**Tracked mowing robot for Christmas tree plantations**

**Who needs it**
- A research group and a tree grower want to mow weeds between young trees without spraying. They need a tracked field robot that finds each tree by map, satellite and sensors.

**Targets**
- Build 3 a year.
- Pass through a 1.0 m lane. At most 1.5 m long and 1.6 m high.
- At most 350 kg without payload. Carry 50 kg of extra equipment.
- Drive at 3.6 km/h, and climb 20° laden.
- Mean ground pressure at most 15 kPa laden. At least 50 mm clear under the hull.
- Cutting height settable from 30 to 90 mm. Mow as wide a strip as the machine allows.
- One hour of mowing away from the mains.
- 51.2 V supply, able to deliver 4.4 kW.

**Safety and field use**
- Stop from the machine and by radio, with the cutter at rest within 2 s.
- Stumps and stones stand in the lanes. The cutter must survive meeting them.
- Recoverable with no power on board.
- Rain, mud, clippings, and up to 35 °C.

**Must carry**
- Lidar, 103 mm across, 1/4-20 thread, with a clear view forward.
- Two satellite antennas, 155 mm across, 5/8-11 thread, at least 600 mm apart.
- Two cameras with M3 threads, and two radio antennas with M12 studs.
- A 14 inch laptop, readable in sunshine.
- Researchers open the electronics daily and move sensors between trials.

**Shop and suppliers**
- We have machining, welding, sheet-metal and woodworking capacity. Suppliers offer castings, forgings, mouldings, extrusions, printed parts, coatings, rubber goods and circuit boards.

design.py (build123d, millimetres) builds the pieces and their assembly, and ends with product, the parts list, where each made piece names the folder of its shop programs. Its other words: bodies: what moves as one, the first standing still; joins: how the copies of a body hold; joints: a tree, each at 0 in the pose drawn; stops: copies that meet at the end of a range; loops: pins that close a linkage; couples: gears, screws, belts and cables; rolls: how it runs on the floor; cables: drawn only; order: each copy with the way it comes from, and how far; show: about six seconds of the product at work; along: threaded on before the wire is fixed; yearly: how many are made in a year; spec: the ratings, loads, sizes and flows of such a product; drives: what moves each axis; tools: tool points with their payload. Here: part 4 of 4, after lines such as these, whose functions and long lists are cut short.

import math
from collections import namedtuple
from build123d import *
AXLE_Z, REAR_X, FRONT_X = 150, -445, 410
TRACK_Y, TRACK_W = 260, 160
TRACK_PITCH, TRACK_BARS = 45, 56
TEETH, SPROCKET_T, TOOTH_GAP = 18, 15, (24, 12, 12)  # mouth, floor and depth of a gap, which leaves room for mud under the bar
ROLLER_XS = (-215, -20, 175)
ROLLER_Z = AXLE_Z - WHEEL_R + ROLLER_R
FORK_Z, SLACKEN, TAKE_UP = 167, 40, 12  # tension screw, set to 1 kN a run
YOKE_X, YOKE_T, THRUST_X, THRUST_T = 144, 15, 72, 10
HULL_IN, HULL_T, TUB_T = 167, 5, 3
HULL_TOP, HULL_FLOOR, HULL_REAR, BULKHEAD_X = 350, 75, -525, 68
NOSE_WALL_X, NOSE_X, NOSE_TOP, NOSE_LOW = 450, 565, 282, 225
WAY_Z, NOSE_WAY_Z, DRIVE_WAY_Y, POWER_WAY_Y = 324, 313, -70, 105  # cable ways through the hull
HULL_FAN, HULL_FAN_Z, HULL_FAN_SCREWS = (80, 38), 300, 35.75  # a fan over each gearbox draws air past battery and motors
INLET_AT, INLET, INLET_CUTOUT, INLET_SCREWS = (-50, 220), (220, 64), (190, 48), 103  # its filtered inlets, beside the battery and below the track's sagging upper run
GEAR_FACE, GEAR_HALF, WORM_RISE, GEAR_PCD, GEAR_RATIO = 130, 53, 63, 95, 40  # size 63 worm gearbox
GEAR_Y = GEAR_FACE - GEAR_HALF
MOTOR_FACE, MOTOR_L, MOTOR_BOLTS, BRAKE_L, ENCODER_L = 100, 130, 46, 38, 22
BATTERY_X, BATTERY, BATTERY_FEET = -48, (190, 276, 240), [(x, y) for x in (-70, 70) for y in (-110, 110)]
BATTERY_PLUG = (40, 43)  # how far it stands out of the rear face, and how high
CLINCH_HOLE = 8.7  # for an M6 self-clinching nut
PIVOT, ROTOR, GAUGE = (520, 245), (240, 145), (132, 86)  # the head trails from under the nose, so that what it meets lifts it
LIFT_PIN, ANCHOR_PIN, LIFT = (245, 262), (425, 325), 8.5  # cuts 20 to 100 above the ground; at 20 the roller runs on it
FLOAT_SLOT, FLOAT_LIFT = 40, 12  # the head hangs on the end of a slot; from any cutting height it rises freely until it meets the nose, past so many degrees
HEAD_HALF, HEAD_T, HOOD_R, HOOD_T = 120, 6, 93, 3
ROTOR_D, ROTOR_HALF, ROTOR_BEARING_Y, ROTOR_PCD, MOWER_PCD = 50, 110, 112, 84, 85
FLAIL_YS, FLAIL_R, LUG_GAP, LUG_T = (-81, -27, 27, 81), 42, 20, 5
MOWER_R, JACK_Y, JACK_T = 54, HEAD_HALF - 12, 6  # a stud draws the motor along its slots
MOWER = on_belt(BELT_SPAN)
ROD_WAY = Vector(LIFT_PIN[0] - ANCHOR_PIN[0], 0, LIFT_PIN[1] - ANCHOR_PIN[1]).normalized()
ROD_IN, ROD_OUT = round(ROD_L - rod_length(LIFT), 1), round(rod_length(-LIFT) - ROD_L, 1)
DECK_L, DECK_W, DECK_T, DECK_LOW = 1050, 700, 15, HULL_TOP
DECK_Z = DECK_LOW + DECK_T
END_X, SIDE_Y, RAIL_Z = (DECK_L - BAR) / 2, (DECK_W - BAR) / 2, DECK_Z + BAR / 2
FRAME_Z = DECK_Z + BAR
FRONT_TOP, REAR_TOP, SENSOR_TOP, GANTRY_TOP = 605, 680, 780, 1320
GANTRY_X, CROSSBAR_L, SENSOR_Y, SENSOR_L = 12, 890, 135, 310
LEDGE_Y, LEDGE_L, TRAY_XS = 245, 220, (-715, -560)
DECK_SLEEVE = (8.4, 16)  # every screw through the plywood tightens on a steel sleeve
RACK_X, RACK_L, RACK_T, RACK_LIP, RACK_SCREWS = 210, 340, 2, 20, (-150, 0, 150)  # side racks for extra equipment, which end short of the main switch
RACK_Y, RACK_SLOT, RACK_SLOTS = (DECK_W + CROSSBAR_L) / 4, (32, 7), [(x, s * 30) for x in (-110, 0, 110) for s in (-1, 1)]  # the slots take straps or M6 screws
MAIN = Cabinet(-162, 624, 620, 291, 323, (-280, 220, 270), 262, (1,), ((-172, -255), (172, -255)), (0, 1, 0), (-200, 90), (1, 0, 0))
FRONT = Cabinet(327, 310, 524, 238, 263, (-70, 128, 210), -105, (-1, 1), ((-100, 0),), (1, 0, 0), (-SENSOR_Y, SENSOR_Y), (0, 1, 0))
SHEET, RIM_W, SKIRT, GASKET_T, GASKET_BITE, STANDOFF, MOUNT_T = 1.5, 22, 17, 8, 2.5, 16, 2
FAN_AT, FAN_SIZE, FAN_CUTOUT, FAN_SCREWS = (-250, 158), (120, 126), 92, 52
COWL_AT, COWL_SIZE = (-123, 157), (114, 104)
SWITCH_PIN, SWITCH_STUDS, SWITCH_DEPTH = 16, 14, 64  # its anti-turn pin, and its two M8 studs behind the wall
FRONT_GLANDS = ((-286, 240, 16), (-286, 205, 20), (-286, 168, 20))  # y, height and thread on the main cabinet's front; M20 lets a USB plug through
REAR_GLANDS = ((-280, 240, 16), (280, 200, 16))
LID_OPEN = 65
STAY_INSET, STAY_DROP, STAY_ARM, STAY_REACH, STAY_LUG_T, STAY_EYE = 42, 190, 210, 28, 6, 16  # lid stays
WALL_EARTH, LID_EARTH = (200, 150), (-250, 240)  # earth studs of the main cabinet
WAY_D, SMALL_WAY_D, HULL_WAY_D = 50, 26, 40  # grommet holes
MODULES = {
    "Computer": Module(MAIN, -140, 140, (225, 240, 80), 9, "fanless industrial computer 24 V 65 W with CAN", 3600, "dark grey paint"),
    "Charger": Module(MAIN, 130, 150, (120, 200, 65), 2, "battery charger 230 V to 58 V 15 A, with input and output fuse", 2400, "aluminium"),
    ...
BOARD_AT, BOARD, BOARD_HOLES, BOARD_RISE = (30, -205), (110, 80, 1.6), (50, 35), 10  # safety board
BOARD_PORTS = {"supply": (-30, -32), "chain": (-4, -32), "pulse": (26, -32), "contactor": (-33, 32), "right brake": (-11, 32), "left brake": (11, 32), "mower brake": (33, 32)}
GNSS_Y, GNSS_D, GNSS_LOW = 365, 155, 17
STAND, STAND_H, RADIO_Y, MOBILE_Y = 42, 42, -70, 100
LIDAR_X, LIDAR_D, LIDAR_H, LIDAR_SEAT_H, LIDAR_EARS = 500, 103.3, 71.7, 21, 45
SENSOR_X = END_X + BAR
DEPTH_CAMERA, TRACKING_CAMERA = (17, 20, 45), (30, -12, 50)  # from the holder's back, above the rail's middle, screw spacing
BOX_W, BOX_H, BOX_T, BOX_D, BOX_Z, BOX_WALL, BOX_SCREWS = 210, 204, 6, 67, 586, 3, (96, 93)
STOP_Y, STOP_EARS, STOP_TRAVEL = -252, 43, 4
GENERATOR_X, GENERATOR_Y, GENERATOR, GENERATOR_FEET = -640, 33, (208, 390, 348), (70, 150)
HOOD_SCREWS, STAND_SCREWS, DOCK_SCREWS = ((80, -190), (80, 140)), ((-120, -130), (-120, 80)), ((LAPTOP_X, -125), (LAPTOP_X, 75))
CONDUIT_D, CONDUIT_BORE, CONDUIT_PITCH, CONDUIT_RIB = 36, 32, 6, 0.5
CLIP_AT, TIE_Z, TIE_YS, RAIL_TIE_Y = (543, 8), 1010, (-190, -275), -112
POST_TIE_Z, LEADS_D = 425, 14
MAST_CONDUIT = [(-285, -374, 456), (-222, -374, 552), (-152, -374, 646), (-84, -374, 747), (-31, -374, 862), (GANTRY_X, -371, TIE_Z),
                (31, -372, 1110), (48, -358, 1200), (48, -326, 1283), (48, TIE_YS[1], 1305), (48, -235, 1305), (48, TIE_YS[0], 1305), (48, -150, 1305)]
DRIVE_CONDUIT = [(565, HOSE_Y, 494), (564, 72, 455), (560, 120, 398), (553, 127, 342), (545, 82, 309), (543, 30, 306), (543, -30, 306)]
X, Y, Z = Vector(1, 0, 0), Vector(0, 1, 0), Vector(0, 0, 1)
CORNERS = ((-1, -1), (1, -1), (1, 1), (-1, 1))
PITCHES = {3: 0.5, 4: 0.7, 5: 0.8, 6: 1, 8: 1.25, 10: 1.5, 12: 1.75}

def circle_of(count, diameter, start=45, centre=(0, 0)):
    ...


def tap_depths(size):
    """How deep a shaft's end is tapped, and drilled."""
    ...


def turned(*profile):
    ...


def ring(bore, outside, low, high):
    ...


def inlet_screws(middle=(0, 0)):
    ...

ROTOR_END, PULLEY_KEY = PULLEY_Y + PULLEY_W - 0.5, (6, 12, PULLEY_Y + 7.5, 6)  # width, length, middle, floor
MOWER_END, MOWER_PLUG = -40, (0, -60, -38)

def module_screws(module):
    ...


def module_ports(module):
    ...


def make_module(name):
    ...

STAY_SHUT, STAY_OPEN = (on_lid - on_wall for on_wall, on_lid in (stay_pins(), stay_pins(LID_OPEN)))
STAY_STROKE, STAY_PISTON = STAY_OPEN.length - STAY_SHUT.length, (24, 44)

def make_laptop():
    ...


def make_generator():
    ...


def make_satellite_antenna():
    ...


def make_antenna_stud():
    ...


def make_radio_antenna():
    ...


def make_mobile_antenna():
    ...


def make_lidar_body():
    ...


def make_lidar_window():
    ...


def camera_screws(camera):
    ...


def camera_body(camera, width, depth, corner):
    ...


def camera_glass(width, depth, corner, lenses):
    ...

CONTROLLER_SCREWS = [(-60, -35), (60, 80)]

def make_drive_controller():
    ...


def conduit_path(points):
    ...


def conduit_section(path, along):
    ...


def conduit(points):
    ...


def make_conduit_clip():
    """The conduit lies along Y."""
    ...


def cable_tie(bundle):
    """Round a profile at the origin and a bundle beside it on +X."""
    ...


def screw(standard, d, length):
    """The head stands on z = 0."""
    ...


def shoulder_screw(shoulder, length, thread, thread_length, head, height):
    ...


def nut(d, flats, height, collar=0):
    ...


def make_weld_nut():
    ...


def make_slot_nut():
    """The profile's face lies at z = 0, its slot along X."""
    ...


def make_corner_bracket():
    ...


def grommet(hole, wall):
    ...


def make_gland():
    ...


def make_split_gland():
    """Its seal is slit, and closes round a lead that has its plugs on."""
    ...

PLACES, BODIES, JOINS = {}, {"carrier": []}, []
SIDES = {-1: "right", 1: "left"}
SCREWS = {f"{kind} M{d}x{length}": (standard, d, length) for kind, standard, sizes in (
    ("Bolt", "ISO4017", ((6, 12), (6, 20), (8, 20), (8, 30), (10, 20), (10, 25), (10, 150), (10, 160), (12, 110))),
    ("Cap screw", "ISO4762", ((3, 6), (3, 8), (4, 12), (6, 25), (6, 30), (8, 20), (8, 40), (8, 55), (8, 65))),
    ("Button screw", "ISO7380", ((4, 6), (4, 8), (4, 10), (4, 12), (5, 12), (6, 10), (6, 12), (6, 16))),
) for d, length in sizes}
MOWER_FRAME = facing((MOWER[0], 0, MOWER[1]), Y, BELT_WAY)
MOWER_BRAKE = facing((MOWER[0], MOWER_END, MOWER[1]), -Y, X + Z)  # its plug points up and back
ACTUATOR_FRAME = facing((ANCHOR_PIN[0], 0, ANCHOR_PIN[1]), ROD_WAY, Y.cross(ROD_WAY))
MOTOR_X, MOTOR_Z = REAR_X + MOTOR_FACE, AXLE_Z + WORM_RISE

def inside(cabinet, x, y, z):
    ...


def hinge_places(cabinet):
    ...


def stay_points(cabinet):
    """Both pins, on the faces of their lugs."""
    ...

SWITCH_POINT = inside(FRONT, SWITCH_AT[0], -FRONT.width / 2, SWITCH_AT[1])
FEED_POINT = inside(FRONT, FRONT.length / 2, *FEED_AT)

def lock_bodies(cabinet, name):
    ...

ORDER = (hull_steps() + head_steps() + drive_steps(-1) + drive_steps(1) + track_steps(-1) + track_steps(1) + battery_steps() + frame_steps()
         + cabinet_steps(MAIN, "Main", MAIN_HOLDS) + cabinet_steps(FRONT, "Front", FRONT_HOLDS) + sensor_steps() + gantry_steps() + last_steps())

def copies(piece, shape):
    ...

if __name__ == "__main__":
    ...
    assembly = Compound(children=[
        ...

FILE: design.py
        *copies("Laptop", make_laptop()),  # Laptop
        *copies("Generator", make_generator()),  # Generator
        *copies("Satellite antenna", make_satellite_antenna()),  # Satellite antenna
        *copies("Antenna stud", make_antenna_stud()),  # Antenna stud
        *copies("Radio antenna", make_radio_antenna()),  # Radio antenna
        *copies("Mobile antenna", make_mobile_antenna()),  # Mobile antenna
        *copies("Lidar", make_lidar_body()),  # Lidar
        *copies("Lidar window", make_lidar_window()),  # Lidar window
        *copies("Lidar screw", screw("ISO4762", 6.35, 19)),  # Lidar screw
        *copies("Depth camera", camera_body(DEPTH_CAMERA, 90, 25, 11)),  # Depth camera
        *copies("Depth camera glass", camera_glass(90, 25, 11, (-30, -12, 18, 32))),  # Depth camera glass
        *copies("Tracking camera", camera_body(TRACKING_CAMERA, 108, 12.5, 4)),  # Tracking camera
        *copies("Tracking camera glass", camera_glass(108, 12.5, 4, (-32, 32))),  # Tracking camera glass
        *copies("Drive controller", make_drive_controller()),  # Drive controller
        *copies("Mast conduit", conduit(MAST_CONDUIT)),  # Mast conduit
        *copies("Drive conduit", conduit(DRIVE_CONDUIT)),  # Drive conduit
        *copies("Conduit clip", make_conduit_clip()),  # Conduit clip
        *copies("Post tie", cable_tie(LEADS_D)),  # Post tie
        *copies("Cable tie", cable_tie(CONDUIT_D)),  # Cable tie
        *copies("Hull grommet", grommet(HULL_WAY_D, TUB_T)),  # Hull grommet
        *copies("Large grommet", grommet(WAY_D, SHEET)),  # Large grommet
        *copies("Small grommet", grommet(SMALL_WAY_D, SHEET)),  # Small grommet
        *copies("Gland", make_gland()),  # Gland
        *copies("Gland nut", nut(16, 24, 8)),  # Gland nut
        *copies("Split gland", make_split_gland()),  # Split gland
        *copies("Split gland nut", nut(20, 26, 6)),  # Split gland nut
        *copies("Slot nut", make_slot_nut()),  # Slot nut
        *copies("Corner bracket", make_corner_bracket()),  # Corner bracket
        *copies("Shoulder screw 10x30", shoulder_screw(10, 30, 8, 13, 16, 7)),  # Shoulder screw 10x30
        *copies("Shoulder screw 8x16", shoulder_screw(8, STAY_EYE, 6, 11, 13, 5.5)),  # Shoulder screw 8x16
        *copies("Tapping screw", screw("TAPPING", 4.2, 9.5)),  # Tapping screw
        *copies("Lock nut M5", nut(5, 8, 4.7, 1.5)),  # Lock nut M5
        *copies("Lock nut M10", nut(10, 16, 8.4, 3)),  # Lock nut M10
        *copies("Lock nut M8", nut(8, 13, 6.8, 2.4)),  # Lock nut M8
        *copies("Lock nut M6", nut(6, 10, 5.2, 1.8)),  # Lock nut M6
        *copies("Weld nut M8", make_weld_nut()),  # Weld nut M8
        *copies("Clinch nut M6", turned((3, -0.9), (CLINCH_HOLE / 2, -0.9), (CLINCH_HOLE / 2, 0), (5.5, 0), (5.5, 4), (3, 4))),  # Clinch nut M6
        *copies("Sealing washer M5", turned(*ring(5.3, 12, 0, 1.5))),  # Sealing washer M5
        *copies("Thin nut M12", nut(12, 18, 6)),  # Thin nut M12
        *copies("Washer M6", turned(*ring(6.4, 12, 0, 1.6))),  # Washer M6
        *copies("Washer M8", turned(*ring(8.4, 16, 0, 1.6))),  # Washer M8
        *copies("Washer M10", turned(*ring(10.5, 20, 0, 2))),  # Washer M10
        *copies("Heavy washer M10", turned(*ring(10.5, 25, 0, 4))),  # Heavy washer M10
        *copies("Wide washer M6", turned(*ring(6.4, 25, 0, 1.6))),  # Wide washer M6
        *copies("Deck sleeve", turned(*ring(*DECK_SLEEVE, 0, DECK_T))),  # Deck sleeve
        *copies("Standoff M6", turned(*ring(6, 8.7, 0, STANDOFF))),  # Standoff M6
        *copies("Standoff M3", turned(*ring(3, 4.2, 0, BOARD_RISE))),  # Standoff M3
        *copies("Computer", make_module("Computer")),  # Computer
        *copies("Charger", make_module("Charger")),  # Charger
        *copies("Mains breaker", make_module("Mains breaker")),  # Mains breaker
        *copies("Converter 24 V", make_module("Converter 24 V")),  # Converter 24 V
        *copies("Converter 12 V", make_module("Converter 12 V")),  # Converter 12 V
        *copies("Satellite receiver", make_module("Satellite receiver")),  # Satellite receiver
        *copies("Router", make_module("Router")),  # Router
        *copies("Stop receiver", make_module("Stop receiver")),  # Stop receiver
        *copies("Lidar interface", make_module("Lidar interface")),  # Lidar interface
        *copies("Safety relay", make_module("Safety relay")),  # Safety relay
        *copies("Terminal strip", make_module("Terminal strip")),  # Terminal strip
        *copies("Fuse terminals", make_module("Fuse terminals")),  # Fuse terminals
        *copies("Mower driver", make_module("Mower driver")),  # Mower driver
        *copies("Contactor", make_module("Contactor")),  # Contactor
        *copies("Fuse holder", make_module("Fuse holder")),  # Fuse holder
        *copies("Branch fuses", make_module("Branch fuses")),  # Branch fuses
        *copies("Lift driver", make_module("Lift driver")),  # Lift driver
        *copies("Bolt M6x12", screw(*SCREWS["Bolt M6x12"])),  # Bolt M6x12
        *copies("Bolt M6x20", screw(*SCREWS["Bolt M6x20"])),  # Bolt M6x20
        *copies("Bolt M8x20", screw(*SCREWS["Bolt M8x20"])),  # Bolt M8x20
        *copies("Bolt M8x30", screw(*SCREWS["Bolt M8x30"])),  # Bolt M8x30
        *copies("Bolt M10x20", screw(*SCREWS["Bolt M10x20"])),  # Bolt M10x20
        *copies("Bolt M10x25", screw(*SCREWS["Bolt M10x25"])),  # Bolt M10x25
        *copies("Bolt M10x150", screw(*SCREWS["Bolt M10x150"])),  # Bolt M10x150
        *copies("Bolt M10x160", screw(*SCREWS["Bolt M10x160"])),  # Bolt M10x160
        *copies("Bolt M12x110", screw(*SCREWS["Bolt M12x110"])),  # Bolt M12x110
        *copies("Cap screw M3x6", screw(*SCREWS["Cap screw M3x6"])),  # Cap screw M3x6
        *copies("Cap screw M3x8", screw(*SCREWS["Cap screw M3x8"])),  # Cap screw M3x8
        *copies("Cap screw M4x12", screw(*SCREWS["Cap screw M4x12"])),  # Cap screw M4x12
        *copies("Cap screw M6x25", screw(*SCREWS["Cap screw M6x25"])),  # Cap screw M6x25
        *copies("Cap screw M6x30", screw(*SCREWS["Cap screw M6x30"])),  # Cap screw M6x30
        *copies("Cap screw M8x20", screw(*SCREWS["Cap screw M8x20"])),  # Cap screw M8x20
        *copies("Cap screw M8x40", screw(*SCREWS["Cap screw M8x40"])),  # Cap screw M8x40
        *copies("Cap screw M8x55", screw(*SCREWS["Cap screw M8x55"])),  # Cap screw M8x55
        *copies("Cap screw M8x65", screw(*SCREWS["Cap screw M8x65"])),  # Cap screw M8x65
        *copies("Button screw M4x6", screw(*SCREWS["Button screw M4x6"])),  # Button screw M4x6
        *copies("Button screw M4x8", screw(*SCREWS["Button screw M4x8"])),  # Button screw M4x8
        *copies("Button screw M4x10", screw(*SCREWS["Button screw M4x10"])),  # Button screw M4x10
        *copies("Button screw M4x12", screw(*SCREWS["Button screw M4x12"])),  # Button screw M4x12
        *copies("Button screw M5x12", screw(*SCREWS["Button screw M5x12"])),  # Button screw M5x12
        *copies("Button screw M6x10", screw(*SCREWS["Button screw M6x10"])),  # Button screw M6x10
        *copies("Button screw M6x12", screw(*SCREWS["Button screw M6x12"])),  # Button screw M6x12
        *copies("Button screw M6x16", screw(*SCREWS["Button screw M6x16"])),  # Button screw M6x16
    ])

# ---------------------------------------------------------------- what each piece is
S235, C45, DC01 = "mild steel S235", "steel C45", "steel DC01"
AL6061, AL6063, AL5052 = "aluminium 6061-T6", "aluminium 6063-T6", "aluminium 5052-H32"
BLACK, ORANGE, GREY, PALE, ZINC, ANODISED = "#1c1c1f paint", "#d4571e paint", "#c3c5c6 paint", "#c9c9cd plastic", "zinc steel", "aluminium"
GEARBOX = "worm gearbox size 63, 40:1, hollow shaft 25"
SERVO = "brushless servo motor 48 V 1300 W, 4.1 Nm at 3000 rpm, with spring-applied 24 V brake and encoder"
MOWER_MOTOR = "brushless motor 48 V 1500 W, 3.2 Nm at 4500 rpm, with Hall sensors and spring-applied 24 V brake of 4 Nm"
ACTUATOR = "self-locking linear actuator 24 V 1500 N, with end switches and potentiometer"
SWITCH, STOP = "battery main switch 60 V 150 A, M8 studs", "emergency stop button in its box, two break contacts"
LOCK, STAY = "sealed quarter-turn cabinet lock M22", "telescopic lid stay that latches when drawn out"
LIDAR, DEPTH, TRACKING = "16-beam lidar puck 12 V 8 W", "stereo depth camera, USB 5 V", "fisheye tracking camera, USB 5 V"


def made(material, finish):
    return {"material": material, "finish": finish}


def bought(name, finish=None, material=None, grams=None, threads=None):
    return {k: v for k, v in dict(bought=name, finish=finish, material=material, grams=grams, threads=threads).items() if v}


def thread(d, start, run, male=False, pitch=None):
    return {"male": male, "d": d, "pitch": pitch or PITCHES[d], "from": list(start), "to": list(Vector(start) + run)}


GEARBOX_THREADS = ([thread(8, (x, s * GEAR_HALF, z), Y * -16 * s) for s in SIDES for x, z in circle_of(8, GEAR_PCD)]
                   + [thread(8, (MOTOR_FACE, a * MOTOR_BOLTS, WORM_RISE + b * MOTOR_BOLTS), -X * 14) for a, b in CORNERS])
FAN_THREADS = [thread(4, (a * FAN_SCREWS, b * FAN_SCREWS, 0), Z * 5.6) for a, b in CORNERS]
PIECES = {
    "Left hull side": made(S235, BLACK),
    "Right hull side": made(S235, BLACK),
    "Hull tub": made(S235, BLACK),
    "Nose": made(S235, BLACK),
    "Bumper": made(S235, BLACK),
    "Beam boss": made(S235, BLACK),
    "Anchor lug": made(S235, BLACK),
    "Nose rib": made(S235, BLACK),
    "Pivot lug": made(S235, BLACK),
    "Tow lug": made(S235, BLACK),
    "Belly plate": made(S235, BLACK),
    "Front guard shell": made(S235, BLACK),
    "Rear guard shell": made(S235, BLACK),
    "Front guard skirt": made(S235, BLACK),
    "Rear guard skirt": made(S235, BLACK),
    "Front guard cheek": made(S235, BLACK),
    "Rear guard cheek": made(S235, BLACK),
    "Left track beam": made(S235, BLACK),
    "Right track beam": made(S235, BLACK),
    "Thrust plate": made(S235, BLACK),
    "Fork arm": made(S235, BLACK),
    "Fork yoke": {**made(S235, BLACK), "threads": [thread(12, (0, 0, FORK_Z), X * YOKE_T)]},
    "Fork tube": made(S235, BLACK),
    "Nut bar": made(S235, ZINC),
    "Outer sprocket disc": made(S235, ORANGE),
    "Inner sprocket disc": made(S235, BLACK),
    "Sprocket": made("structural steel S355", BLACK),
    "Sprocket hub": made(S235, BLACK),
    "Wheel spacer": made(C45, ZINC),
    "Idler disc": made(S235, ORANGE),
    "Idler rim": made(S235, ORANGE),
    "Idler hub": made(S235, ORANGE),
    "Road roller": made(AL6061, "aluminium"),
    "Roller axle": made(C45, ZINC),
    "Idler axle": made(C45, ZINC),
    "Roller spacer": made(C45, ZINC),
    "Idler spacer": made(C45, ZINC),
    "Drive shaft": made("alloy steel 42CrMo4", ZINC),
    "Seal sleeve": made("stainless steel 304", "steel"),
    "Inner housing": made(AL6061, "aluminium"),
    "Outer housing": made(AL6061, "aluminium"),
    "Head side": made(S235, BLACK),
    "Skid": made("structural steel S355", BLACK),
    "Flail hood": made(S235, BLACK),
    "Lift lug": made(S235, BLACK),
    "Jack lug": made(S235, BLACK),
    "Stone flap": made("rubber EPDM", "black rubber"),
    "Flap strip": made(S235, BLACK),
    "Rotor shaft": made("structural steel S355", BLACK),
    "Rotor lug": made("structural steel S355", BLACK),
    "Rotor housing": made(AL6061, "aluminium"),
    "Belt case": made(S235, BLACK),
    "Belt guard": made(S235, BLACK),
    "Pivot bush": made("phosphor bronze", "bronze"),
    "Gauge axle": made(C45, ZINC),
    "Gauge roller": made("acetal (POM)", "black plastic"),
    "Deck": made("plywood", "beech"),
    "Side rail": made(AL6063, ANODISED),
    "Front rail": made(AL6063, ANODISED),
    "Rear rail": made(AL6063, ANODISED),
    "Front post": made(AL6063, ANODISED),
    "Rear post": made(AL6063, ANODISED),
    "Upright": made(AL6063, ANODISED),
    "Sensor post": made(AL6063, ANODISED),
    "Front top rail": made(AL6063, ANODISED),
    "Rear top rail": made(AL6063, ANODISED),
    "Crossbar": made(AL6063, ANODISED),
    "Sensor rail": made(AL6063, ANODISED),
    "Ledge arm": made(AL6063, ANODISED),
    "Foot gusset": made(AL5052, "aluminium"),
    "Top gusset": made(AL5052, "aluminium"),
    "Ledge tray": made(AL5052, "aluminium"),
    "Side rack": made(S235, BLACK),
    "Main tub": made(DC01, GREY),
    "Front tub": made(DC01, GREY),
    "Main rear wall": made(DC01, GREY),
    "Main front wall": made(DC01, GREY),
    "Front rear wall": made(DC01, GREY),
    "Front front wall": made(DC01, GREY),
    "Main rim": made(DC01, GREY),
    "Front rim": made(DC01, GREY),
    "Main collar": made(DC01, GREY),
    "Front collar": made(DC01, GREY),
    "Main lid": made(DC01, GREY),
    "Front lid": made(DC01, GREY),
    "Stay lug": made(S235, GREY),
    "Main gasket": made("foam", "dark grey foam"),
    "Front gasket": made("foam", "dark grey foam"),
    "Main plate": made("galvanised steel DX51D", ZINC),
    "Front plate": made("galvanised steel DX51D", ZINC),
    "Safety board": made("FR4", "green"),
    "Cable cowl": made("PA12", "black plastic"),
    "Sun hood": made(AL5052, "#7d7c85 paint"),
    "Laptop shade": made(AL5052, "#3c414d paint"),
    "Antenna stand": made("PA12", "white plastic"),
    "Lidar seat": made("PA12", "white plastic"),
    "Camera holder": made("PA12", "black plastic"),
    "Controller plate": made(AL5052, "aluminium"),
    "Controller cover": made("ASA", "#d9d6cc plastic"),
    "Controller window": made("acrylic", "black plastic"),
    "Track": bought("rubber track 160 x 45 x 56 with steel cords, drive bars and guide horns", "#26262a rubber", "rubber NR", 10500),
    "Gearbox case": bought(GEARBOX, "#4a6d9c paint", "aluminium A380", 3700, GEARBOX_THREADS),
    "Worm wheel": bought(GEARBOX, "bronze", "phosphor bronze", 1700),
    "Worm": bought(GEARBOX, "steel", C45, 800),
    "Motor stator": bought(SERVO, BLACK, S235, 3600),
    "Motor rotor": bought(SERVO, "steel", C45, 1500),
    "Motor brake": bought(SERVO, "blackened steel", S235, 1200),
    "Motor encoder": bought(SERVO, "black plastic", "PA6", 150),
    "Shaft seal": bought("double-lip shaft seal 38 x 52 x 7", "black rubber", "rubber NBR", 18),
    "Inner ring 6206": bought("ball bearing 6206-2RS", "steel", "bearing steel 100Cr6", 70),
    "Outer ring 6206": bought("ball bearing 6206-2RS", "steel", "bearing steel 100Cr6", 130),
    "Inner ring 6205": bought("BEARING 6205"),
    "Outer ring 6205": bought("BEARING 6205"),
    "Inner ring 6204": bought("BEARING 6204"),
    "Outer ring 6204": bought("BEARING 6204"),
    "Key 8x56": bought("parallel key DIN 6885 A 8 x 7 x 56", "steel", C45, 24),
    "Key 6x12": bought("parallel key DIN 6885 A 6 x 6 x 12", "steel", C45, 3),
    "Battery": bought("lithium iron phosphate battery 51.2 V 50 Ah, 120 A, 240 A for 10 s, with protection, fuse, thermistor and keyed plug, IP65, M6 inserts", "#2a3c66 plastic", "ABS", 21000, [thread(6, (x, y, 0), Z * 14) for x, y in BATTERY_FEET]),
    "Hull fan": bought("fan 80 x 80 x 38, 24 V 8 W, 100 m3/h, IP68", "black plastic", "PBT-GF30", 190),
    "Inlet filter": bought("louvred inlet filter, 190 x 48 cut-out", "black plastic", "ABS", 90, [thread(4, (x, y, 0), Z * 6) for x, y in inlet_screws()]),
    "Hammer": bought("forged flail hammer 56 mm, boron steel", "blackened steel", "alloy steel 42CrMo4", 110),
    "Pulley": bought("V-belt pulley SPZ 63, bore 19 with keyway", "blackened steel", "cast iron", 300),
    "Belt": bought("raw-edge V-belt XPZ 562", "black rubber", "rubber CR", 40),
    "Mower stator": bought(MOWER_MOTOR, "aluminium", AL6061, 3400, [thread(6, (x, y, HEAD_HALF), -Z * 14) for x, y in circle_of(4, MOWER_PCD)] + [thread(8, (MOWER_R, 0, JACK_Y), -X * 13)]),
    "Mower rotor": bought(MOWER_MOTOR, "steel", C45, 1700, [thread(6, (0, 0, ROTOR_END), -Z * tap_depths(6)[0])]),
    "Mower brake": bought(MOWER_MOTOR, "blackened steel", S235, 1200),
    "Jack stud": bought("ROD M8x70"),
    "Actuator case": bought(ACTUATOR, "aluminium", AL6061, 850),
    "Actuator rod": bought(ACTUATOR, "steel", "stainless steel 304", 250),
    "Filter fan": bought("filter fan 24 V 4 W, 92 mm cut-out", "#d6d6d6 plastic", "ABS", 320, FAN_THREADS),
    "Outlet filter": bought("outlet filter, 92 mm cut-out", "#d6d6d6 plastic", "ABS", 100, FAN_THREADS),
    "Main switch": bought(SWITCH, "black plastic", "PA6", 220, [thread(22, (0, 0, -SHEET), Z * (6 + SHEET), True, 1.5)]),
    "Main switch knob": bought(SWITCH, "red plastic", "PA6", 10),
    "Switch bezel": bought("bezel nut M22 x 1.5", "black plastic", "PA6", 6, [thread(22, (0, 0, 0), Z * 6, False, 1.5)]),
    "Stop box": bought(STOP, "black plastic", "PC", 90),
    "Stop button": bought(STOP, "red plastic", "PC", 25),
    "Lock housing": bought(LOCK, "#38383a plastic", "PA6-GF30", 18, [thread(22, (0, 0, 0), -Z * 16, True, 1.5)]),
    "Lock insert": bought(LOCK, "#38383a paint", "zinc", 25, [thread(6, (0, 0, -20), Z * 12)]),
    "Stay tube": bought(STAY, ZINC, S235, 110),
    "Stay rod": bought(STAY, ZINC, S235, 90),
    "Earth stud": bought("STUD M6x16"),
    "Main lock cam": bought("cam for a quarter-turn lock, grip 33", ZINC, S235, 25),
    "Front lock cam": bought("cam for a quarter-turn lock, grip 26", ZINC, S235, 23),
    "Ring nut": bought("panel nut M22 x 1.5", ZINC, S235, 9, [thread(22, (0, 0, 0), Z * 5, False, 1.5)]),
    "Cabinet hinge leaf": bought("screw-on hinge leaf 20 x 56", ZINC, S235, 30),
    "Lid hinge leaf": bought("weld-on hinge leaf 20 x 12", GREY, S235, 13),
    "Hinge pin": bought("ISO2338 5x40"),
    "Laptop": bought("rugged laptop 14 inch with its own cell and wireless link", "#2b2e36 plastic", "PC", 2200, [thread(5, (x, y, 0), Z * 10) for x, y in DOCK_SCREWS]),
    "Generator": bought("suitcase inverter generator 230 V 1000 W", "#d8352c plastic", "PP", 13000, [thread(6, (a * GENERATOR_FEET[0], b * GENERATOR_FEET[1], 0), Z * 11) for a, b in CORNERS]),
    "Satellite antenna": bought("satellite survey antenna, 5/8-11 socket", "#e6e4dc plastic", "ASA", 450, [thread(15.88, (0, 0, 0), Z * 14, False, 2.309)]),
    "Antenna stud": bought("antenna adapter 5/8-11 to M6", "steel", "stainless steel 304", 60, [thread(6, (0, 0, 0), -Z * 7, True), thread(15.88, (0, 0, GNSS_LOW), Z * 12, True, 2.309)]),
    "Radio antenna": bought("stub antenna 868 MHz, M12 stud", "#14161f plastic", "ASA", 70, [thread(12, (0, 0, 0), -Z * 12, True)]),
    "Mobile antenna": bought("mobile radio antenna, M12 stud", "#e4e4ee plastic", "ASA", 110, [thread(12, (0, 0, 0), -Z * 12, True)]),
    "Lidar": bought(LIDAR, "#b9bac0 paint", AL6061, 770, [thread(6.35, (0, 0, 0), Z * 8, False, 1.27)]),
    "Lidar window": bought(LIDAR, "#16201f plastic", "PC", 60),
    "Lidar screw": bought("socket cap screw 1/4-20 x 3/4", "steel", "stainless steel 304", 7, [thread(6.35, (0, 0, 0), -Z * 19, True, 1.27)]),
    "Depth camera": bought(DEPTH, "aluminium", AL6061, 68, [thread(3, (0, y, 0), X * 4.5) for y, _ in camera_screws(DEPTH_CAMERA)]),
    "Depth camera glass": bought(DEPTH, "black plastic", "glass", 4),
    "Tracking camera": bought(TRACKING, "aluminium", AL6061, 55, [thread(3, (0, y, 0), X * 4.5) for y, _ in camera_screws(TRACKING_CAMERA)]),
    "Tracking camera glass": bought(TRACKING, "black plastic", "glass", 5),
    "Drive controller": bought("two-channel brushless motor controller 48 V 2 x 120 A with CAN, encoder inputs and two status displays, IP65", "aluminium", AL6061, 1100, [thread(4, (x, y, 0), Z * 9) for x, y in CONTROLLER_SCREWS]),
    "Mast conduit": {**bought("corrugated conduit 36, 1.2 m", PALE, "PP", 150), "flexible": True},
    "Drive conduit": {**bought("corrugated conduit 36, 0.4 m", PALE, "PP", 50), "flexible": True},
    "Conduit clip": bought("conduit clip 36", PALE, "PA6", 12),
    "Post tie": {**bought("cable tie 4.8 x 200", "black plastic", "PA6", 1), "flexible": True},
    "Cable tie": {**bought("cable tie 4.8 x 300", "white plastic", "PA6", 2), "flexible": True},
    "Hull grommet": bought("membrane grommet for a 40 mm hole", "black rubber", "rubber EPDM", 6),
    "Large grommet": bought("membrane grommet for a 50 mm hole", "black rubber", "rubber EPDM", 6),
    "Small grommet": bought("membrane grommet for a 26 mm hole", "black rubber", "rubber EPDM", 3),
    "Gland": bought("GLAND M16"),
    "Gland nut": bought("ISO4035 M16x1.5"),
    "Split gland": bought("split cable gland M20 x 1.5, for a 6 mm lead with plugs", "black plastic", "PA6", 12, [thread(20, (0, 0, 0), -Z * 9, True, 1.5)]),
    "Split gland nut": bought("gland nut M20 x 1.5", "black plastic", "PA6", 3, [thread(20, (0, 0, 0), Z * 6, False, 1.5)]),
    "Slot nut": bought("slot nut 8, M6", ZINC, S235, 7, [thread(6, (0, 0, -0.6), -Z * 6.6)]),
    "Corner bracket": bought("corner bracket 35 x 35 for slot 8", "dark grey paint", "aluminium A380", 25),
    "Shoulder screw 10x30": bought("shoulder screw ISO 7379 10 x 30, M8", ZINC, "alloy steel 42CrMo4", 33, [thread(8, (0, 0, -30), -Z * 13, True)]),
    "Shoulder screw 8x16": bought("shoulder screw ISO 7379 8 x 16, M6", ZINC, "alloy steel 42CrMo4", 13, [thread(6, (0, 0, -STAY_EYE), -Z * 11, True)]),
    "Tapping screw": bought("TAPPING 4.2x9.5"),
    "Lock nut M5": bought("ISO7040 M5"),
    "Lock nut M10": bought("ISO7040 M10"),
    "Lock nut M8": bought("ISO7040 M8"),
    "Lock nut M6": bought("ISO7040 M6"),
    "Weld nut M8": bought("weld nut DIN 929 M8", BLACK, S235, 6, [thread(8, (0, 0, 0), Z * 6.5)]),
    "Clinch nut M6": bought("CLINCH M6"),
    "Sealing washer M5": bought("steel washer M5 with a bonded EPDM seal", ZINC, S235, 1),
    "Thin nut M12": bought("ISO4035 M12"),
    "Washer M6": bought("ISO7089 M6"),
    "Washer M8": bought("ISO7089 M8"),
    "Washer M10": bought("ISO7089 M10"),
    "Wide washer M6": bought("wide washer 6.4 x 25 x 1.6", ZINC, S235, 6),
    "Heavy washer M10": bought("heavy washer DIN 7349 10.5 x 25 x 4", ZINC, S235, 13),
    "Deck sleeve": bought("steel spacer sleeve 8.4 x 16 x 15", ZINC, S235, 17),
    "Standoff M6": bought("STANDOFF M6x16"),
    "Standoff M3": bought("STANDOFF M3x10"),
    **{name: bought(m.sold, m.finish, AL6061 if "plastic" not in m.finish else "PA6", m.grams, [thread(4, (x, y, 0), Z * 9) for x, y in module_screws(m)]) for name, m in MODULES.items()},
    **{name: bought(f"{standard} M{d}x{length}") for name, (standard, d, length) in SCREWS.items()},
}
for name, piece in PIECES.items():
    if "bought" not in piece:
        piece["folder"] = name.lower().replace(" ", "_")


# ---------------------------------------------------------------- what moves
def hinge(name, on, at, axis=Y, moves=None, **more):
    return {"name": name, "type": "hinge", "on": on, "moves": moves or name, "at": list(at), "axis": list(axis), **more}


def middle(point):
    return point[0], 0, point[1]


JOINTS, COUPLES, STOPS, DRIVES = [], [], [], []
for n, (s, side) in enumerate(SIDES.items(), 1):
    track, fork, tension, y = f"{side} track", f"{side} fork", f"{side} tension screw", s * TRACK_Y
    lead = PITCHES[12] / 360
    JOINTS += [hinge(track, "carrier", (REAR_X, y, AXLE_Z), moves=f"{side} sprocket"), hinge(f"{side} motor", "carrier", (MOTOR_X, s * GEAR_Y, MOTOR_Z), X),
               hinge(tension, "carrier", (THRUST_X, y, FORK_Z), X, range=[-TAKE_UP / lead, SLACKEN / lead]),
               {"name": fork, "type": "slide", "on": "carrier", "moves": fork, "at": [YOKE_X, y, FORK_Z], "axis": list(X), "range": [-SLACKEN, TAKE_UP]},
               hinge(f"{side} idler", fork, (FRONT_X, y, AXLE_Z)), *[hinge(f"{side} roller {k}", "carrier", (x, y, ROLLER_Z)) for k, x in enumerate(ROLLER_XS, 1)]]
    COUPLES += [{"follows": f"{side} motor", "drive": track, "ratio": GEAR_RATIO, "between": [f"Worm-{n}", f"Worm wheel-{n}"], "unit": True},
                {"follows": fork, "drive": tension, "ratio": -lead, "between": [f"Fork yoke-{n}", f"Bolt M12x110-{n}"]},
                {"follows": f"{side} idler", "drive": track, "between": [f"Idler rim-{2 * n}", f"Sprocket-{n}"], "belt": f"Track-{n}"},
                *[{"follows": f"{side} roller {k}", "drive": track, "between": [f"Road roller-{3 * (n - 1) + k}", f"Sprocket-{n}"], "belt": f"Track-{n}"} for k in (1, 2, 3)]]
    STOPS += [{"joint": fork, "at": end, "between": [f"Bolt M10x160-{2 * n}", f"{side.title()} track beam-1"]} for end in (-SLACKEN, TAKE_UP)]
    # 4.1 Nm (peak 9.6) x 40 x 0.7; 75 rpm on 18 pitches of 45 is 3.6 km/h
    DRIVES.append({"joint": track, "by": [f"Motor stator-{n}", f"Motor rotor-{n}"], "rated": 115, "peak": 270, "speed": 450, "brake": True})
JOINTS += [
    hinge("head lift", "carrier", middle(PIVOT), Y, "head", range=[-LIFT, FLOAT_LIFT]),
    hinge("actuator swing", "carrier", middle(ANCHOR_PIN), Y, "actuator", range=[-11, 17]),
    {"name": "lift rod", "type": "slide", "on": "actuator", "moves": "push rod", "at": list(middle(LIFT_PIN)), "axis": list(ROD_WAY), "range": [-ROD_IN, ROD_OUT]},
    hinge("flail rotor", "head", middle(ROTOR), moves="rotor"),
    hinge("mower motor", "head", middle(MOWER)),
    hinge("gauge roller", "head", middle(GAUGE)),
    *[hinge(f"hammer {k}", "rotor", place.position, slack=True) for k, place in enumerate(PLACES["Hammer"], 1)],
]
COUPLES.append({"follows": "mower motor", "drive": "flail rotor", "between": ["Pulley-2", "Pulley-1"], "belt": "Belt-1"})
STOPS += [{"joint": "lift rod", "at": end, "between": ["Actuator rod-1", "Actuator case-1"]} for end in (-ROD_IN, ROD_OUT)]
DRIVES += [{"joint": "lift rod", "by": ["Actuator case-1", "Actuator rod-1"], "rated": 1500, "peak": 2000, "speed": 12, "brake": True},
           {"joint": "flail rotor", "by": ["Mower stator-1", "Mower rotor-1"], "rated": 3.2, "peak": 8, "speed": 27000, "brake": True}]  # the edges run at 40 m/s; 4 Nm of brake stop them in 1 s
LOOPS, lock_number = [{"between": ["push rod", "head"], "at": list(middle(LIFT_PIN)), "axis": list(Y)}], 0
for n, (cabinet, name) in enumerate(((MAIN, "main"), (FRONT, "front")), 1):
    lid, stay, rod, pin, (foot, head) = f"{name} lid", f"{name} stay", f"{name} stay rod", Plane(hinge_places(cabinet)[0]), stay_points(cabinet)
    locks, pair = lock_bodies(cabinet, name), [f"Stay rod-{n}", f"Stay tube-{n}"]
    JOINTS += [hinge(lid, "carrier", pin.origin, pin.z_dir, range=[0, LID_OPEN], after=dict.fromkeys(locks, 90), holds_by=pair),
               hinge(stay, "carrier", foot, pin.z_dir, range=[0, STAY_SHUT.get_angle(STAY_OPEN)]),
               {"name": rod, "type": "slide", "on": stay, "moves": rod, "at": list(head), "axis": list((head - foot).normalized()), "range": [0, STAY_STROKE]}]
    for lock_number, (lock, point) in enumerate(locks.items(), lock_number + 1):
        JOINTS.append(hinge(lock, lid, point, Z, range=[0, 90], holds_by=[f"Lock insert-{lock_number}", f"Lock housing-{lock_number}"]))
    LOOPS.append({"between": [rod, lid], "at": list(head), "axis": list(pin.z_dir)})
    STOPS += [{"joint": rod, "at": end, "between": pair} for end in (0, STAY_STROKE)]
JOINTS += [hinge("main switch", "carrier", SWITCH_POINT, range=[-90, 0], holds_by=["Main switch knob-1", "Main switch-1"]),
           {"name": "stop button", "type": "slide", "on": "carrier", "moves": "stop button", "at": [-END_X, STOP_Y, REAR_TOP], "axis": list(-Z), "range": [0, STOP_TRAVEL],
            "holds_by": ["Stop button-1", "Stop box-1"]}]
STOPS += [{"joint": "stop button", "at": end, "between": ["Stop button-1", "Stop box-1"]} for end in (0, STOP_TRAVEL)]


def lead(d, finish, *way):
    """A cable through corners, which are rounded. A corner on a moving body is (body, point)."""
    bodies = [p[0] if isinstance(p, tuple) and isinstance(p[0], str) else "carrier" for p in way]
    points = [Vector(p[1] if body != "carrier" else p) for p, body in zip(way, bodies)]
    runs = [b - a for a, b in zip(points, points[1:])]
    through = [(bodies[0], points[0], runs[0])]
    for k, (come, go) in enumerate(zip(runs, runs[1:]), 1):
        reach = min(come.length * (0.95 if k == 1 else 0.49), go.length * (0.95 if k == len(runs) - 1 else 0.49), 7 * d)
        through += [(bodies[k], points[k] - come.normalized() * reach, come), (bodies[k], points[k] + go.normalized() * reach, go)]
    through.append((bodies[-1], points[-1], runs[-1]))
    return {"d": d, "finish": finish, "through": [[body, list(point), list(run.normalized())] for body, point, run in through]}


def port(name, k, rise=60):
    """From a module's socket, straight up."""
    module = MODULES[name]
    x, y, z = module_ports(module)[k]
    top = inside(module.cabinet, module.x + x, module.y + y, STANDOFF + MOUNT_T + z + 8)
    return [top, Vector(top.X, top.Y, max(top.Z + rise, 505))]


def terminal(name):
    x, y = BOARD_PORTS[name]
    pad = inside(MAIN, BOARD_AT[0] + x, BOARD_AT[1] + y, STANDOFF + BOARD_RISE + BOARD[2])
    return [pad, Vector(pad.X, pad.Y, 505)]


def floor_way(cabinet, dx, dy, low, side=1, top=520):
    """Down through a cabinet's floor and the deck."""
    x, y = cabinet.x + cabinet.way_x + dx, side * POWER_WAY_Y + dy
    return [(x, y, top), (x, y, low)]


def in_conduit(points, a, b, count):
    """Along a conduit, a and b off its middle, and straight on at both ends."""
    path = conduit_path(points)
    out = [conduit_section(path, k / count).from_local_coords((a, b)) for k in range(count + 1)]
    return [out[0] - (path % 0) * 30, *out, out[-1] + (path % 1) * 30]


def through_gland(s, k):
    y, z, _ = (FRONT_GLANDS if s > 0 else REAR_GLANDS)[k]
    wall = inside(MAIN, s * MAIN.length / 2, y, z)
    return [wall - X * s * 70, wall + X * s * 65]


def to_motor(d, finish, s, a, b, x, z):
    """From the drive controller, down its conduit, over the head and the battery, to a plug on top of a motor."""
    hose, y = in_conduit(DRIVE_CONDUIT, a, b, 9), DRIVE_WAY_Y - a
    return lead(d, finish, Vector(hose[0].X, hose[0].Y - 14, BOX_Z - 45), *hose[1:-2], (hose[-1].X, y, hose[-1].Z + 4), (NOSE_WALL_X + 10, y, NOSE_WAY_Z + b), (410, y, NOSE_WAY_Z + b),
                (320, y, WAY_Z + b), (20, y, WAY_Z + b), (x, s * GEAR_Y, 336), (x, s * GEAR_Y, z))


def from_battery(s, top):
    """From its plug, up between the motors in a loop that lets it be lowered, and on into the front cabinet."""
    plug, high = Vector(BATTERY_X - BATTERY[0] / 2 - BATTERY_PLUG[0], 10 * s, HULL_FLOOR - TUB_T + BATTERY_PLUG[1]), WAY_Z - 6
    return [plug, (-300, 6 * s, plug.Z), (-300, 6 * s, high), (-150, 6 * s, high), (10, POWER_WAY_Y + 6.5 * s, high), *floor_way(FRONT, 6, 6.5 * s, high, top=top)[::-1]]


def under_deck(dy):
    """From the main cabinet to the front one."""
    return [*floor_way(MAIN, 4, dy, 331), *floor_way(FRONT, -6, dy, 331)[::-1]]


def into_hull(dy):
    """From the main cabinet, through the bulkhead."""
    return [*floor_way(MAIN, -8, dy, 333), (30, POWER_WAY_Y + dy, 333)]


def to_controller(k, dz):
    """A core of the drive controller's feed; the two lie one over the other in the grommet."""
    x, y, z = 548 - dz, FEED_POINT.Y, FEED_POINT.Z + dz
    return lead(8.5, RED if dz > 0 else LEAD, *port("Branch fuses", k, 125 + dz), (415 + dz, y, 551 + dz), (415 + dz, y, z), (x, y, z), (x, y, BOX_Z - 45))


def to_antenna(a, b, source, *way):
    """From a module, under the cowl, round a drip loop and up the mast."""
    x, z = MAIN.x + COWL_AT[0] + 1.6 * a, DECK_Z + COWL_AT[1] + b
    hose = in_conduit(MAST_CONDUIT, a, b, 16)
    return lead(4, LEAD, *source, (x, -240, z), (x, -327, z), (x, -327, 410), (x - 26, -372, 412), *hose[1:-1], *way)


def to_camera(k, source, shift, *way):
    return lead(6, LEAD, *source, *through_gland(1, k), (358, -300 + shift, 460), (440, -311, 402), (507 + shift, -311, 402), (507 + shift, -311, 445), (508, -215 + 2 * shift, 495),
                (540, -180 + shift, 570), (536, -180 + shift, 630), (492, -176 + shift, 675), (484, -140 + shift, 735), (484, -140 + shift, 793 - shift), *way)


LEAD, RED, BLUE, WHITE, EARTH = "black rubber", "red rubber", "#3f74c4 rubber", "#dcdce4 rubber", "#8fbf2a rubber"
WALL_STUD, LID_STUD = inside(MAIN, 2.5 * SHEET - MAIN.length / 2, *WALL_EARTH), inside(MAIN, *LID_EARTH, MAIN.lid - 2.5 * SHEET)
FAN_PLUG = inside(MAIN, FAN_AT[0] + 45.5, 30 - MAIN.width / 2, FAN_AT[1] + 38)
ACTUATOR_PLUG = Plane(ACTUATOR_FRAME).from_local_coords((0, 38, 114))
MOTOR_PLUG, BRAKE_PLUG = Plane(MOWER_FRAME).from_local_coords(MOWER_PLUG), Plane(MOWER_BRAKE).from_local_coords((0, 57, 25))
LIVE_STUD, LOAD_STUD = (SWITCH_POINT + Vector(s * SWITCH_STUDS, SWITCH_DEPTH, 0) for s in SIDES)
HULL_FAN_PLUG = Vector(HULL_REAR + TUB_T + HULL_FAN[1], GEAR_Y + 37, HULL_FAN_Z + 26)

# Supply rails
#   230 V, 4.2 A: generator > 6 A residual-current breaker > charger. Its earth goes to a stud in the main cabinet's wall, and on to the lid's.
#   58 V, 15 A, 2 x 2.5 mm2: charger > 25 A fuse > the battery's stud of the main switch. So that switch cuts off both sources, and the battery charges with it off.
#   51.2 V, 120 A (240 A for 10 s), 25 mm2 a pole: battery with its protection > main switch > 125 A fuse > two contactors in series > branch fuses.
#     80 A fuse, 16 mm2 a pole: drive controller (2 x 32 A, peak 2 x 75 A), and 3 x 4 mm2 on to each motor.
#     50 A fuse, 10 mm2 a pole: mower driver (35 A, peak 80 A), and 3 x 6 mm2 on to its motor.
#     10 A fuse, 2 x 1.5 mm2: lift driver (2 A).
#   51.2 V, 20 A fuse behind the main switch, 2 x 2.5 mm2: terminal strip, with a fuse for each converter.
#   24 V, 14 A, 2 x 2.5 mm2: fuse terminals. 5 A each, 2 x 0.75 mm2: computer, safety board (one contactor coil, three brakes).
#     1 A each: safety relay, stop receiver, cabinet fan. 2 A: both hull fans. The fans' leads are 2 x 0.34 mm2.
#   12 V, 8 A: satellite receiver, router, lidar. 5 V: both cameras, from the computer's USB.
# Track motors and their encoders: drive controller, through the lower conduit. Mower motor with Hall sensors: mower driver.
# Push rod with potentiometer: lift driver. All three drivers hang on the computer's CAN. The three brakes: safety board.
# Both contacts of the stop button and both of the radio stop lie in the safety relay's two channels. It feeds one contactor itself, and the other one and
# the brakes through the safety board, whose watchdog drops them if the computer falls silent. Either contactor cuts all four drives; the springs then brake
# tracks and flail. The relay resets from the radio's transmitter, and only if the mirror contacts show that both contactors have opened.
# Leads of 10 mm2 and more are drawn core by core, the others as one cable with all its cores; the laptop runs on its own cell.
CABLES = [
    lead(10, RED, *from_battery(-1, LIVE_STUD.Z), LIVE_STUD + Y * 80, LIVE_STUD),
    lead(10, LEAD, *from_battery(1, 556), *port("Fuse holder", 3, 130)[::-1]),

    lead(10, RED, LOAD_STUD, LOAD_STUD + Y * 75, *port("Fuse holder", 6, 110)[::-1]),
    lead(10, RED, *port("Fuse holder", 5, 90), *port("Contactor", 0)[::-1]),
    lead(10, RED, *port("Contactor", 3), *port("Branch fuses", 0, 90)[::-1]),
    lead(10, LEAD, *port("Fuse holder", 4, 110), *port("Branch fuses", 1, 110)[::-1]),
    to_controller(2, 4.4),
    to_controller(3, -4.4),
    lead(7, RED, *port("Branch fuses", 4, 80), *port("Mower driver", 1)[::-1]),
    lead(7, LEAD, *port("Branch fuses", 5, 80), *port("Mower driver", 2)[::-1]),
    lead(7, LEAD, *port("Branch fuses", 6, 160), *port("Lift driver", 1, 170)[::-1]),
    lead(13, LEAD, *port("Mower driver", 0, 90), *floor_way(FRONT, 4, 0, 322, -1), (370, -POWER_WAY_Y, 322), ("head", (MOTOR_PLUG.X, -POWER_WAY_Y, MOTOR_PLUG.Z)), ("head", MOTOR_PLUG)),
    lead(7, LEAD, *port("Lift driver", 2), *floor_way(FRONT, 16, 0, 326), (190, 40, 322), ("actuator", ACTUATOR_PLUG + ROD_WAY * 20), ("actuator", ACTUATOR_PLUG)),
    lead(6, RED, LIVE_STUD + Vector(0, -8, -4), LIVE_STUD + Vector(0, -8, -50), *port("Fuse holder", 0)[::-1]),
    lead(7, LEAD, *port("Charger", 0), *under_deck(3.5), *port("Fuse holder", 1)[::-1]),
    lead(7, LEAD, *port("Terminal strip", 2), *under_deck(-4), *port("Fuse holder", 2)[::-1]),
    lead(5, LEAD, *terminal("contactor"), *under_deck(-10.5), *port("Contactor", 1)[::-1]),
    lead(6, LEAD, *port("Safety relay", 4), *under_deck(10.5), *port("Contactor", 2)[::-1]),
    lead(5, BLUE, *port("Computer", 8), *under_deck(16.5), *port("Mower driver", 4)[::-1]),
    lead(5, BLUE, *port("Mower driver", 3, 150), *port("Lift driver", 0, 180)[::-1]),
    lead(5, LEAD, *terminal("mower brake"), *under_deck(-16), *floor_way(FRONT, -8, 14, 319, -1), (360, 14 - POWER_WAY_Y, 319),
         ("head", BRAKE_PLUG + Plane(MOWER_BRAKE).y_dir * 35), ("head", BRAKE_PLUG)),
    *[lead(5, LEAD, *terminal(f"{side} brake"), *into_hull(7 * s), (-30, POWER_WAY_Y + 7 * s, 346), (MOTOR_X + MOTOR_L + 25, s * GEAR_Y, 346), (MOTOR_X + MOTOR_L + 25, s * GEAR_Y, MOTOR_Z + 57))
      for s, side in SIDES.items()],
    lead(4, RED, *port("Fuse terminals", 6), *into_hull(0), (-60, 145, 333), (-400, 145, 333), HULL_FAN_PLUG + X * 30, HULL_FAN_PLUG),
    lead(4, RED, *[(HULL_FAN_PLUG.X - 8, s * (GEAR_Y - HULL_FAN[0] / 2), HULL_FAN_PLUG.Z) for s in SIDES]),
    *[to_motor(12, LEAD, s, -6.2 * s, 3, MOTOR_X + MOTOR_L - 28, MOTOR_Z + 67) for s in SIDES],
    *[to_motor(5, BLUE, s, -4 * s, -8, MOTOR_X + MOTOR_L + BRAKE_L + 11, MOTOR_Z + 40) for s in SIDES],
    *[lead(5, finish, *port(*start), *port(*end)[::-1]) for finish, start, end in (
        (RED, ("Terminal strip", 0), ("Converter 24 V", 0)), (RED, ("Terminal strip", 1), ("Converter 12 V", 0)), (RED, ("Fuse terminals", 5), ("Safety relay", 0)),
        (RED, ("Fuse terminals", 4), ("Computer", 0)), (RED, ("Fuse terminals", 3), ("Stop receiver", 2)), (RED, ("Converter 12 V", 1), ("Lidar interface", 2)),
        (RED, ("Converter 12 V", 2), ("Satellite receiver", 3)), (RED, ("Converter 12 V", 3), ("Router", 2)), (LEAD, ("Stop receiver", 1), ("Safety relay", 2)),
        (BLUE, ("Computer", 1), ("Router", 1)), (BLUE, ("Computer", 2), ("Satellite receiver", 2)), (BLUE, ("Computer", 3), ("Lidar interface", 1)))],
    lead(7, RED, *port("Converter 24 V", 1), *port("Fuse terminals", 0)[::-1]),
    lead(5, RED, *port("Fuse terminals", 1), *terminal("supply")[::-1]),
    lead(5, LEAD, *port("Safety relay", 1), *terminal("chain")[::-1]),
    lead(4, BLUE, *port("Computer", 4), *terminal("pulse")[::-1]),
    lead(4, RED, *port("Fuse terminals", 2), FAN_PLUG + X * 50, FAN_PLUG),
    lead(6, LEAD, (-END_X - 19, STOP_Y, REAR_TOP + 13), (-568, STOP_Y, REAR_TOP + 13), (-568, -280, DECK_Z + REAR_GLANDS[0][1]), (-440, -280, DECK_Z + REAR_GLANDS[0][1]), (-380, -250, 612),
         *port("Safety relay", 3, 90)[::-1]),
    lead(8, LEAD, (GENERATOR_X, GENERATOR_Y + GENERATOR[1] / 2 - 5, 515), (GENERATOR_X, 285, 515), *through_gland(-1, 1)[::-1], *port("Mains breaker", 1)[::-1]),
    lead(7, LEAD, *port("Mains breaker", 0), *port("Charger", 1)[::-1]),
    lead(3.5, EARTH, *port("Mains breaker", 2), WALL_STUD + Vector(60, 20, 0), WALL_STUD + Vector(0, 20, 0), WALL_STUD + Y * 6),
    # the lid's earth lead lies in a loop, which pays out as the lid opens
    lead(3.5, EARTH, WALL_STUD + Z * 6, WALL_STUD + Vector(20, -10, 70), (-370, 175, 590), (-365, 255, 615), ("main lid", LID_STUD + Vector(0, 25, -12)), ("main lid", LID_STUD + Y * 6)),
    to_antenna(-4, -4, port("Satellite receiver", 0), (50, -100, 1305), (56, -100, 1340), (40, -230, 1336), (33, -300, 1322), (GANTRY_X + 20, 46 - GNSS_Y, 1326), (GANTRY_X + 20, 46 - GNSS_Y, 1351)),
    to_antenna(4, -4, port("Satellite receiver", 1), (50, -90, 1305), (45, -18, 1279), (45, 113, 1238), (42, 353, 1280), (GANTRY_X + 20, 46 + GNSS_Y, 1300), (GANTRY_X + 20, 46 + GNSS_Y, 1351)),
    to_antenna(-4, 4, port("Stop receiver", 0), (50, -110, 1305), (62, RADIO_Y, 1333), (GANTRY_X, RADIO_Y, 1333), (GANTRY_X, RADIO_Y, 1350)),
    to_antenna(4, 4, port("Router", 0), (50, -100, 1305), (36, 40, 1308), (62, MOBILE_Y, 1333), (GANTRY_X, MOBILE_Y, 1333), (GANTRY_X, MOBILE_Y, 1350)),
    # under the rail's tie it lies on the other camera's lead, below the lidar's lowest beam
    to_camera(1, port("Computer", 5), 0, (SENSOR_X, RAIL_TIE_Y - 28, 793), (SENSOR_X, -80, 793), (584, -80, 785), (584, -45, 785)),
    to_camera(2, port("Computer", 6), 7, (SENSOR_X, RAIL_TIE_Y - 28, 786), (SENSOR_X, RAIL_TIE_Y + 20, 786), (580, -92, 786), (591, -84, 753), (591, -54, 753)),
    lead(5, LEAD, *port("Computer", 7), *through_gland(1, 0), (350, -285, 450), (470, -290, 404), (505, -250, 408), (508, -70, 415), (545, FEED_POINT.Y - 11, 445), (545, FEED_POINT.Y - 11, BOX_Z - 45)),
    lead(5, WHITE, *port("Lidar interface", 0), (-270, -245, 512), (-270, -328, 512), (-268, -328, 445), (-215, -315, 404), (440, -315, 404), (490, -292, 408), (500, -200, 430), (498, -90, 462), (489, 60, 470),
         (488.5, 85, 560), (490, 88, 600), (505, 95, 630), (505, 100, 700), (LIDAR_X, 105, SENSOR_TOP + LIDAR_SEAT_H + 10), (LIDAR_X, 61, SENSOR_TOP + LIDAR_SEAT_H + 10)),
    # elastic strap, twice round the generator's handle and on to the rear post
    lead(7, "#e2622c rubber", (GENERATOR_X - 35, 10, 672), (GENERATOR_X - 35, 10, 727), (GENERATOR_X + 35, 0, 727), (GENERATOR_X + 35, -10, 672), (GENERATOR_X - 35, -20, 672),
         (GENERATOR_X - 35, -25, 724), (GENERATOR_X + 36, -35, 724), (-560, -170, 668), (-533, -300, 545), (-533, -358, 525), (-487, -358, 495), (-487, -322, 486)),
]

product = {
    "name": "Tracked field robot",
    "yearly": 3,
    "pieces": PIECES,
    "bodies": BODIES,
    "joins": JOINS,
    "joints": JOINTS,
    "stops": STOPS,
    "loops": LOOPS,
    "couples": COUPLES,  # each track is a toothed belt, with nine of its bars in mesh with the sprocket
    "drives": DRIVES,
    "tools": [{"on": f"Side rack-{n}", "at": [RACK_X, s * RACK_Y, FRAME_Z], "payload_kg": 25} for n, s in enumerate(SIDES, 1)],
    "rolls": {"along": list(X), "wheels": []},
    "cables": CABLES,
    "order": ORDER,
    "show": [
        {"move": {"lift rod": ROD_OUT - 1, "flail rotor": 720}, "seconds": 1.5},
        {"move": {"roll": TEETH * TRACK_PITCH, "right track": 360, "left track": 360, "flail rotor": 2880}, "seconds": 3, "steady": True},
        {"move": {"lift rod": 1 - ROD_IN, "flail rotor": 3600}, "seconds": 1.5},
    ],
    "spec": {
        "grams": 270000,
        "volts": 51.2,
        "watts": 4400,
        "flows": [{"of": "air", "in": [INLET_AT[0], 16 - HULL_IN, INLET_AT[1]], "out": [HULL_REAR + 20, -GEAR_Y, HULL_FAN_Z + 28], "bore": 12}],  # cools battery, motors and gearboxes
        "loads": [{"on": "Idler axle-1", "newtons": 1700, "way": list(Z), "at": [FRONT_X, -TRACK_Y, AXLE_Z]},  # half the laden robot on one idler, at a kerb
                  {"on": "Sprocket hub-1", "newtons": 2500, "way": list(X), "at": [REAR_X, -TRACK_Y, AXLE_Z]},  # both runs of a track at peak torque
                  {"on": "Anchor lug-1", "newtons": 1000, "way": list(ROD_WAY), "at": [ANCHOR_PIN[0], (LUG_GAP + LUG_T) / 2, ANCHOR_PIN[1]]},  # its half of the stalled push rod
                  {"on": "Crossbar-1", "newtons": 200, "way": list(X), "at": [GANTRY_X, 0, GANTRY_TOP]},
                  {"on": "Side rack-1", "newtons": 250, "way": list(-Z), "at": [RACK_X, -RACK_Y, FRAME_Z]},  # half the payload
                  {"on": "Ledge arm-1", "newtons": 400, "way": list(-Z), "at": [GENERATOR_X, -LEDGE_Y, DECK_Z]}],
    },
}
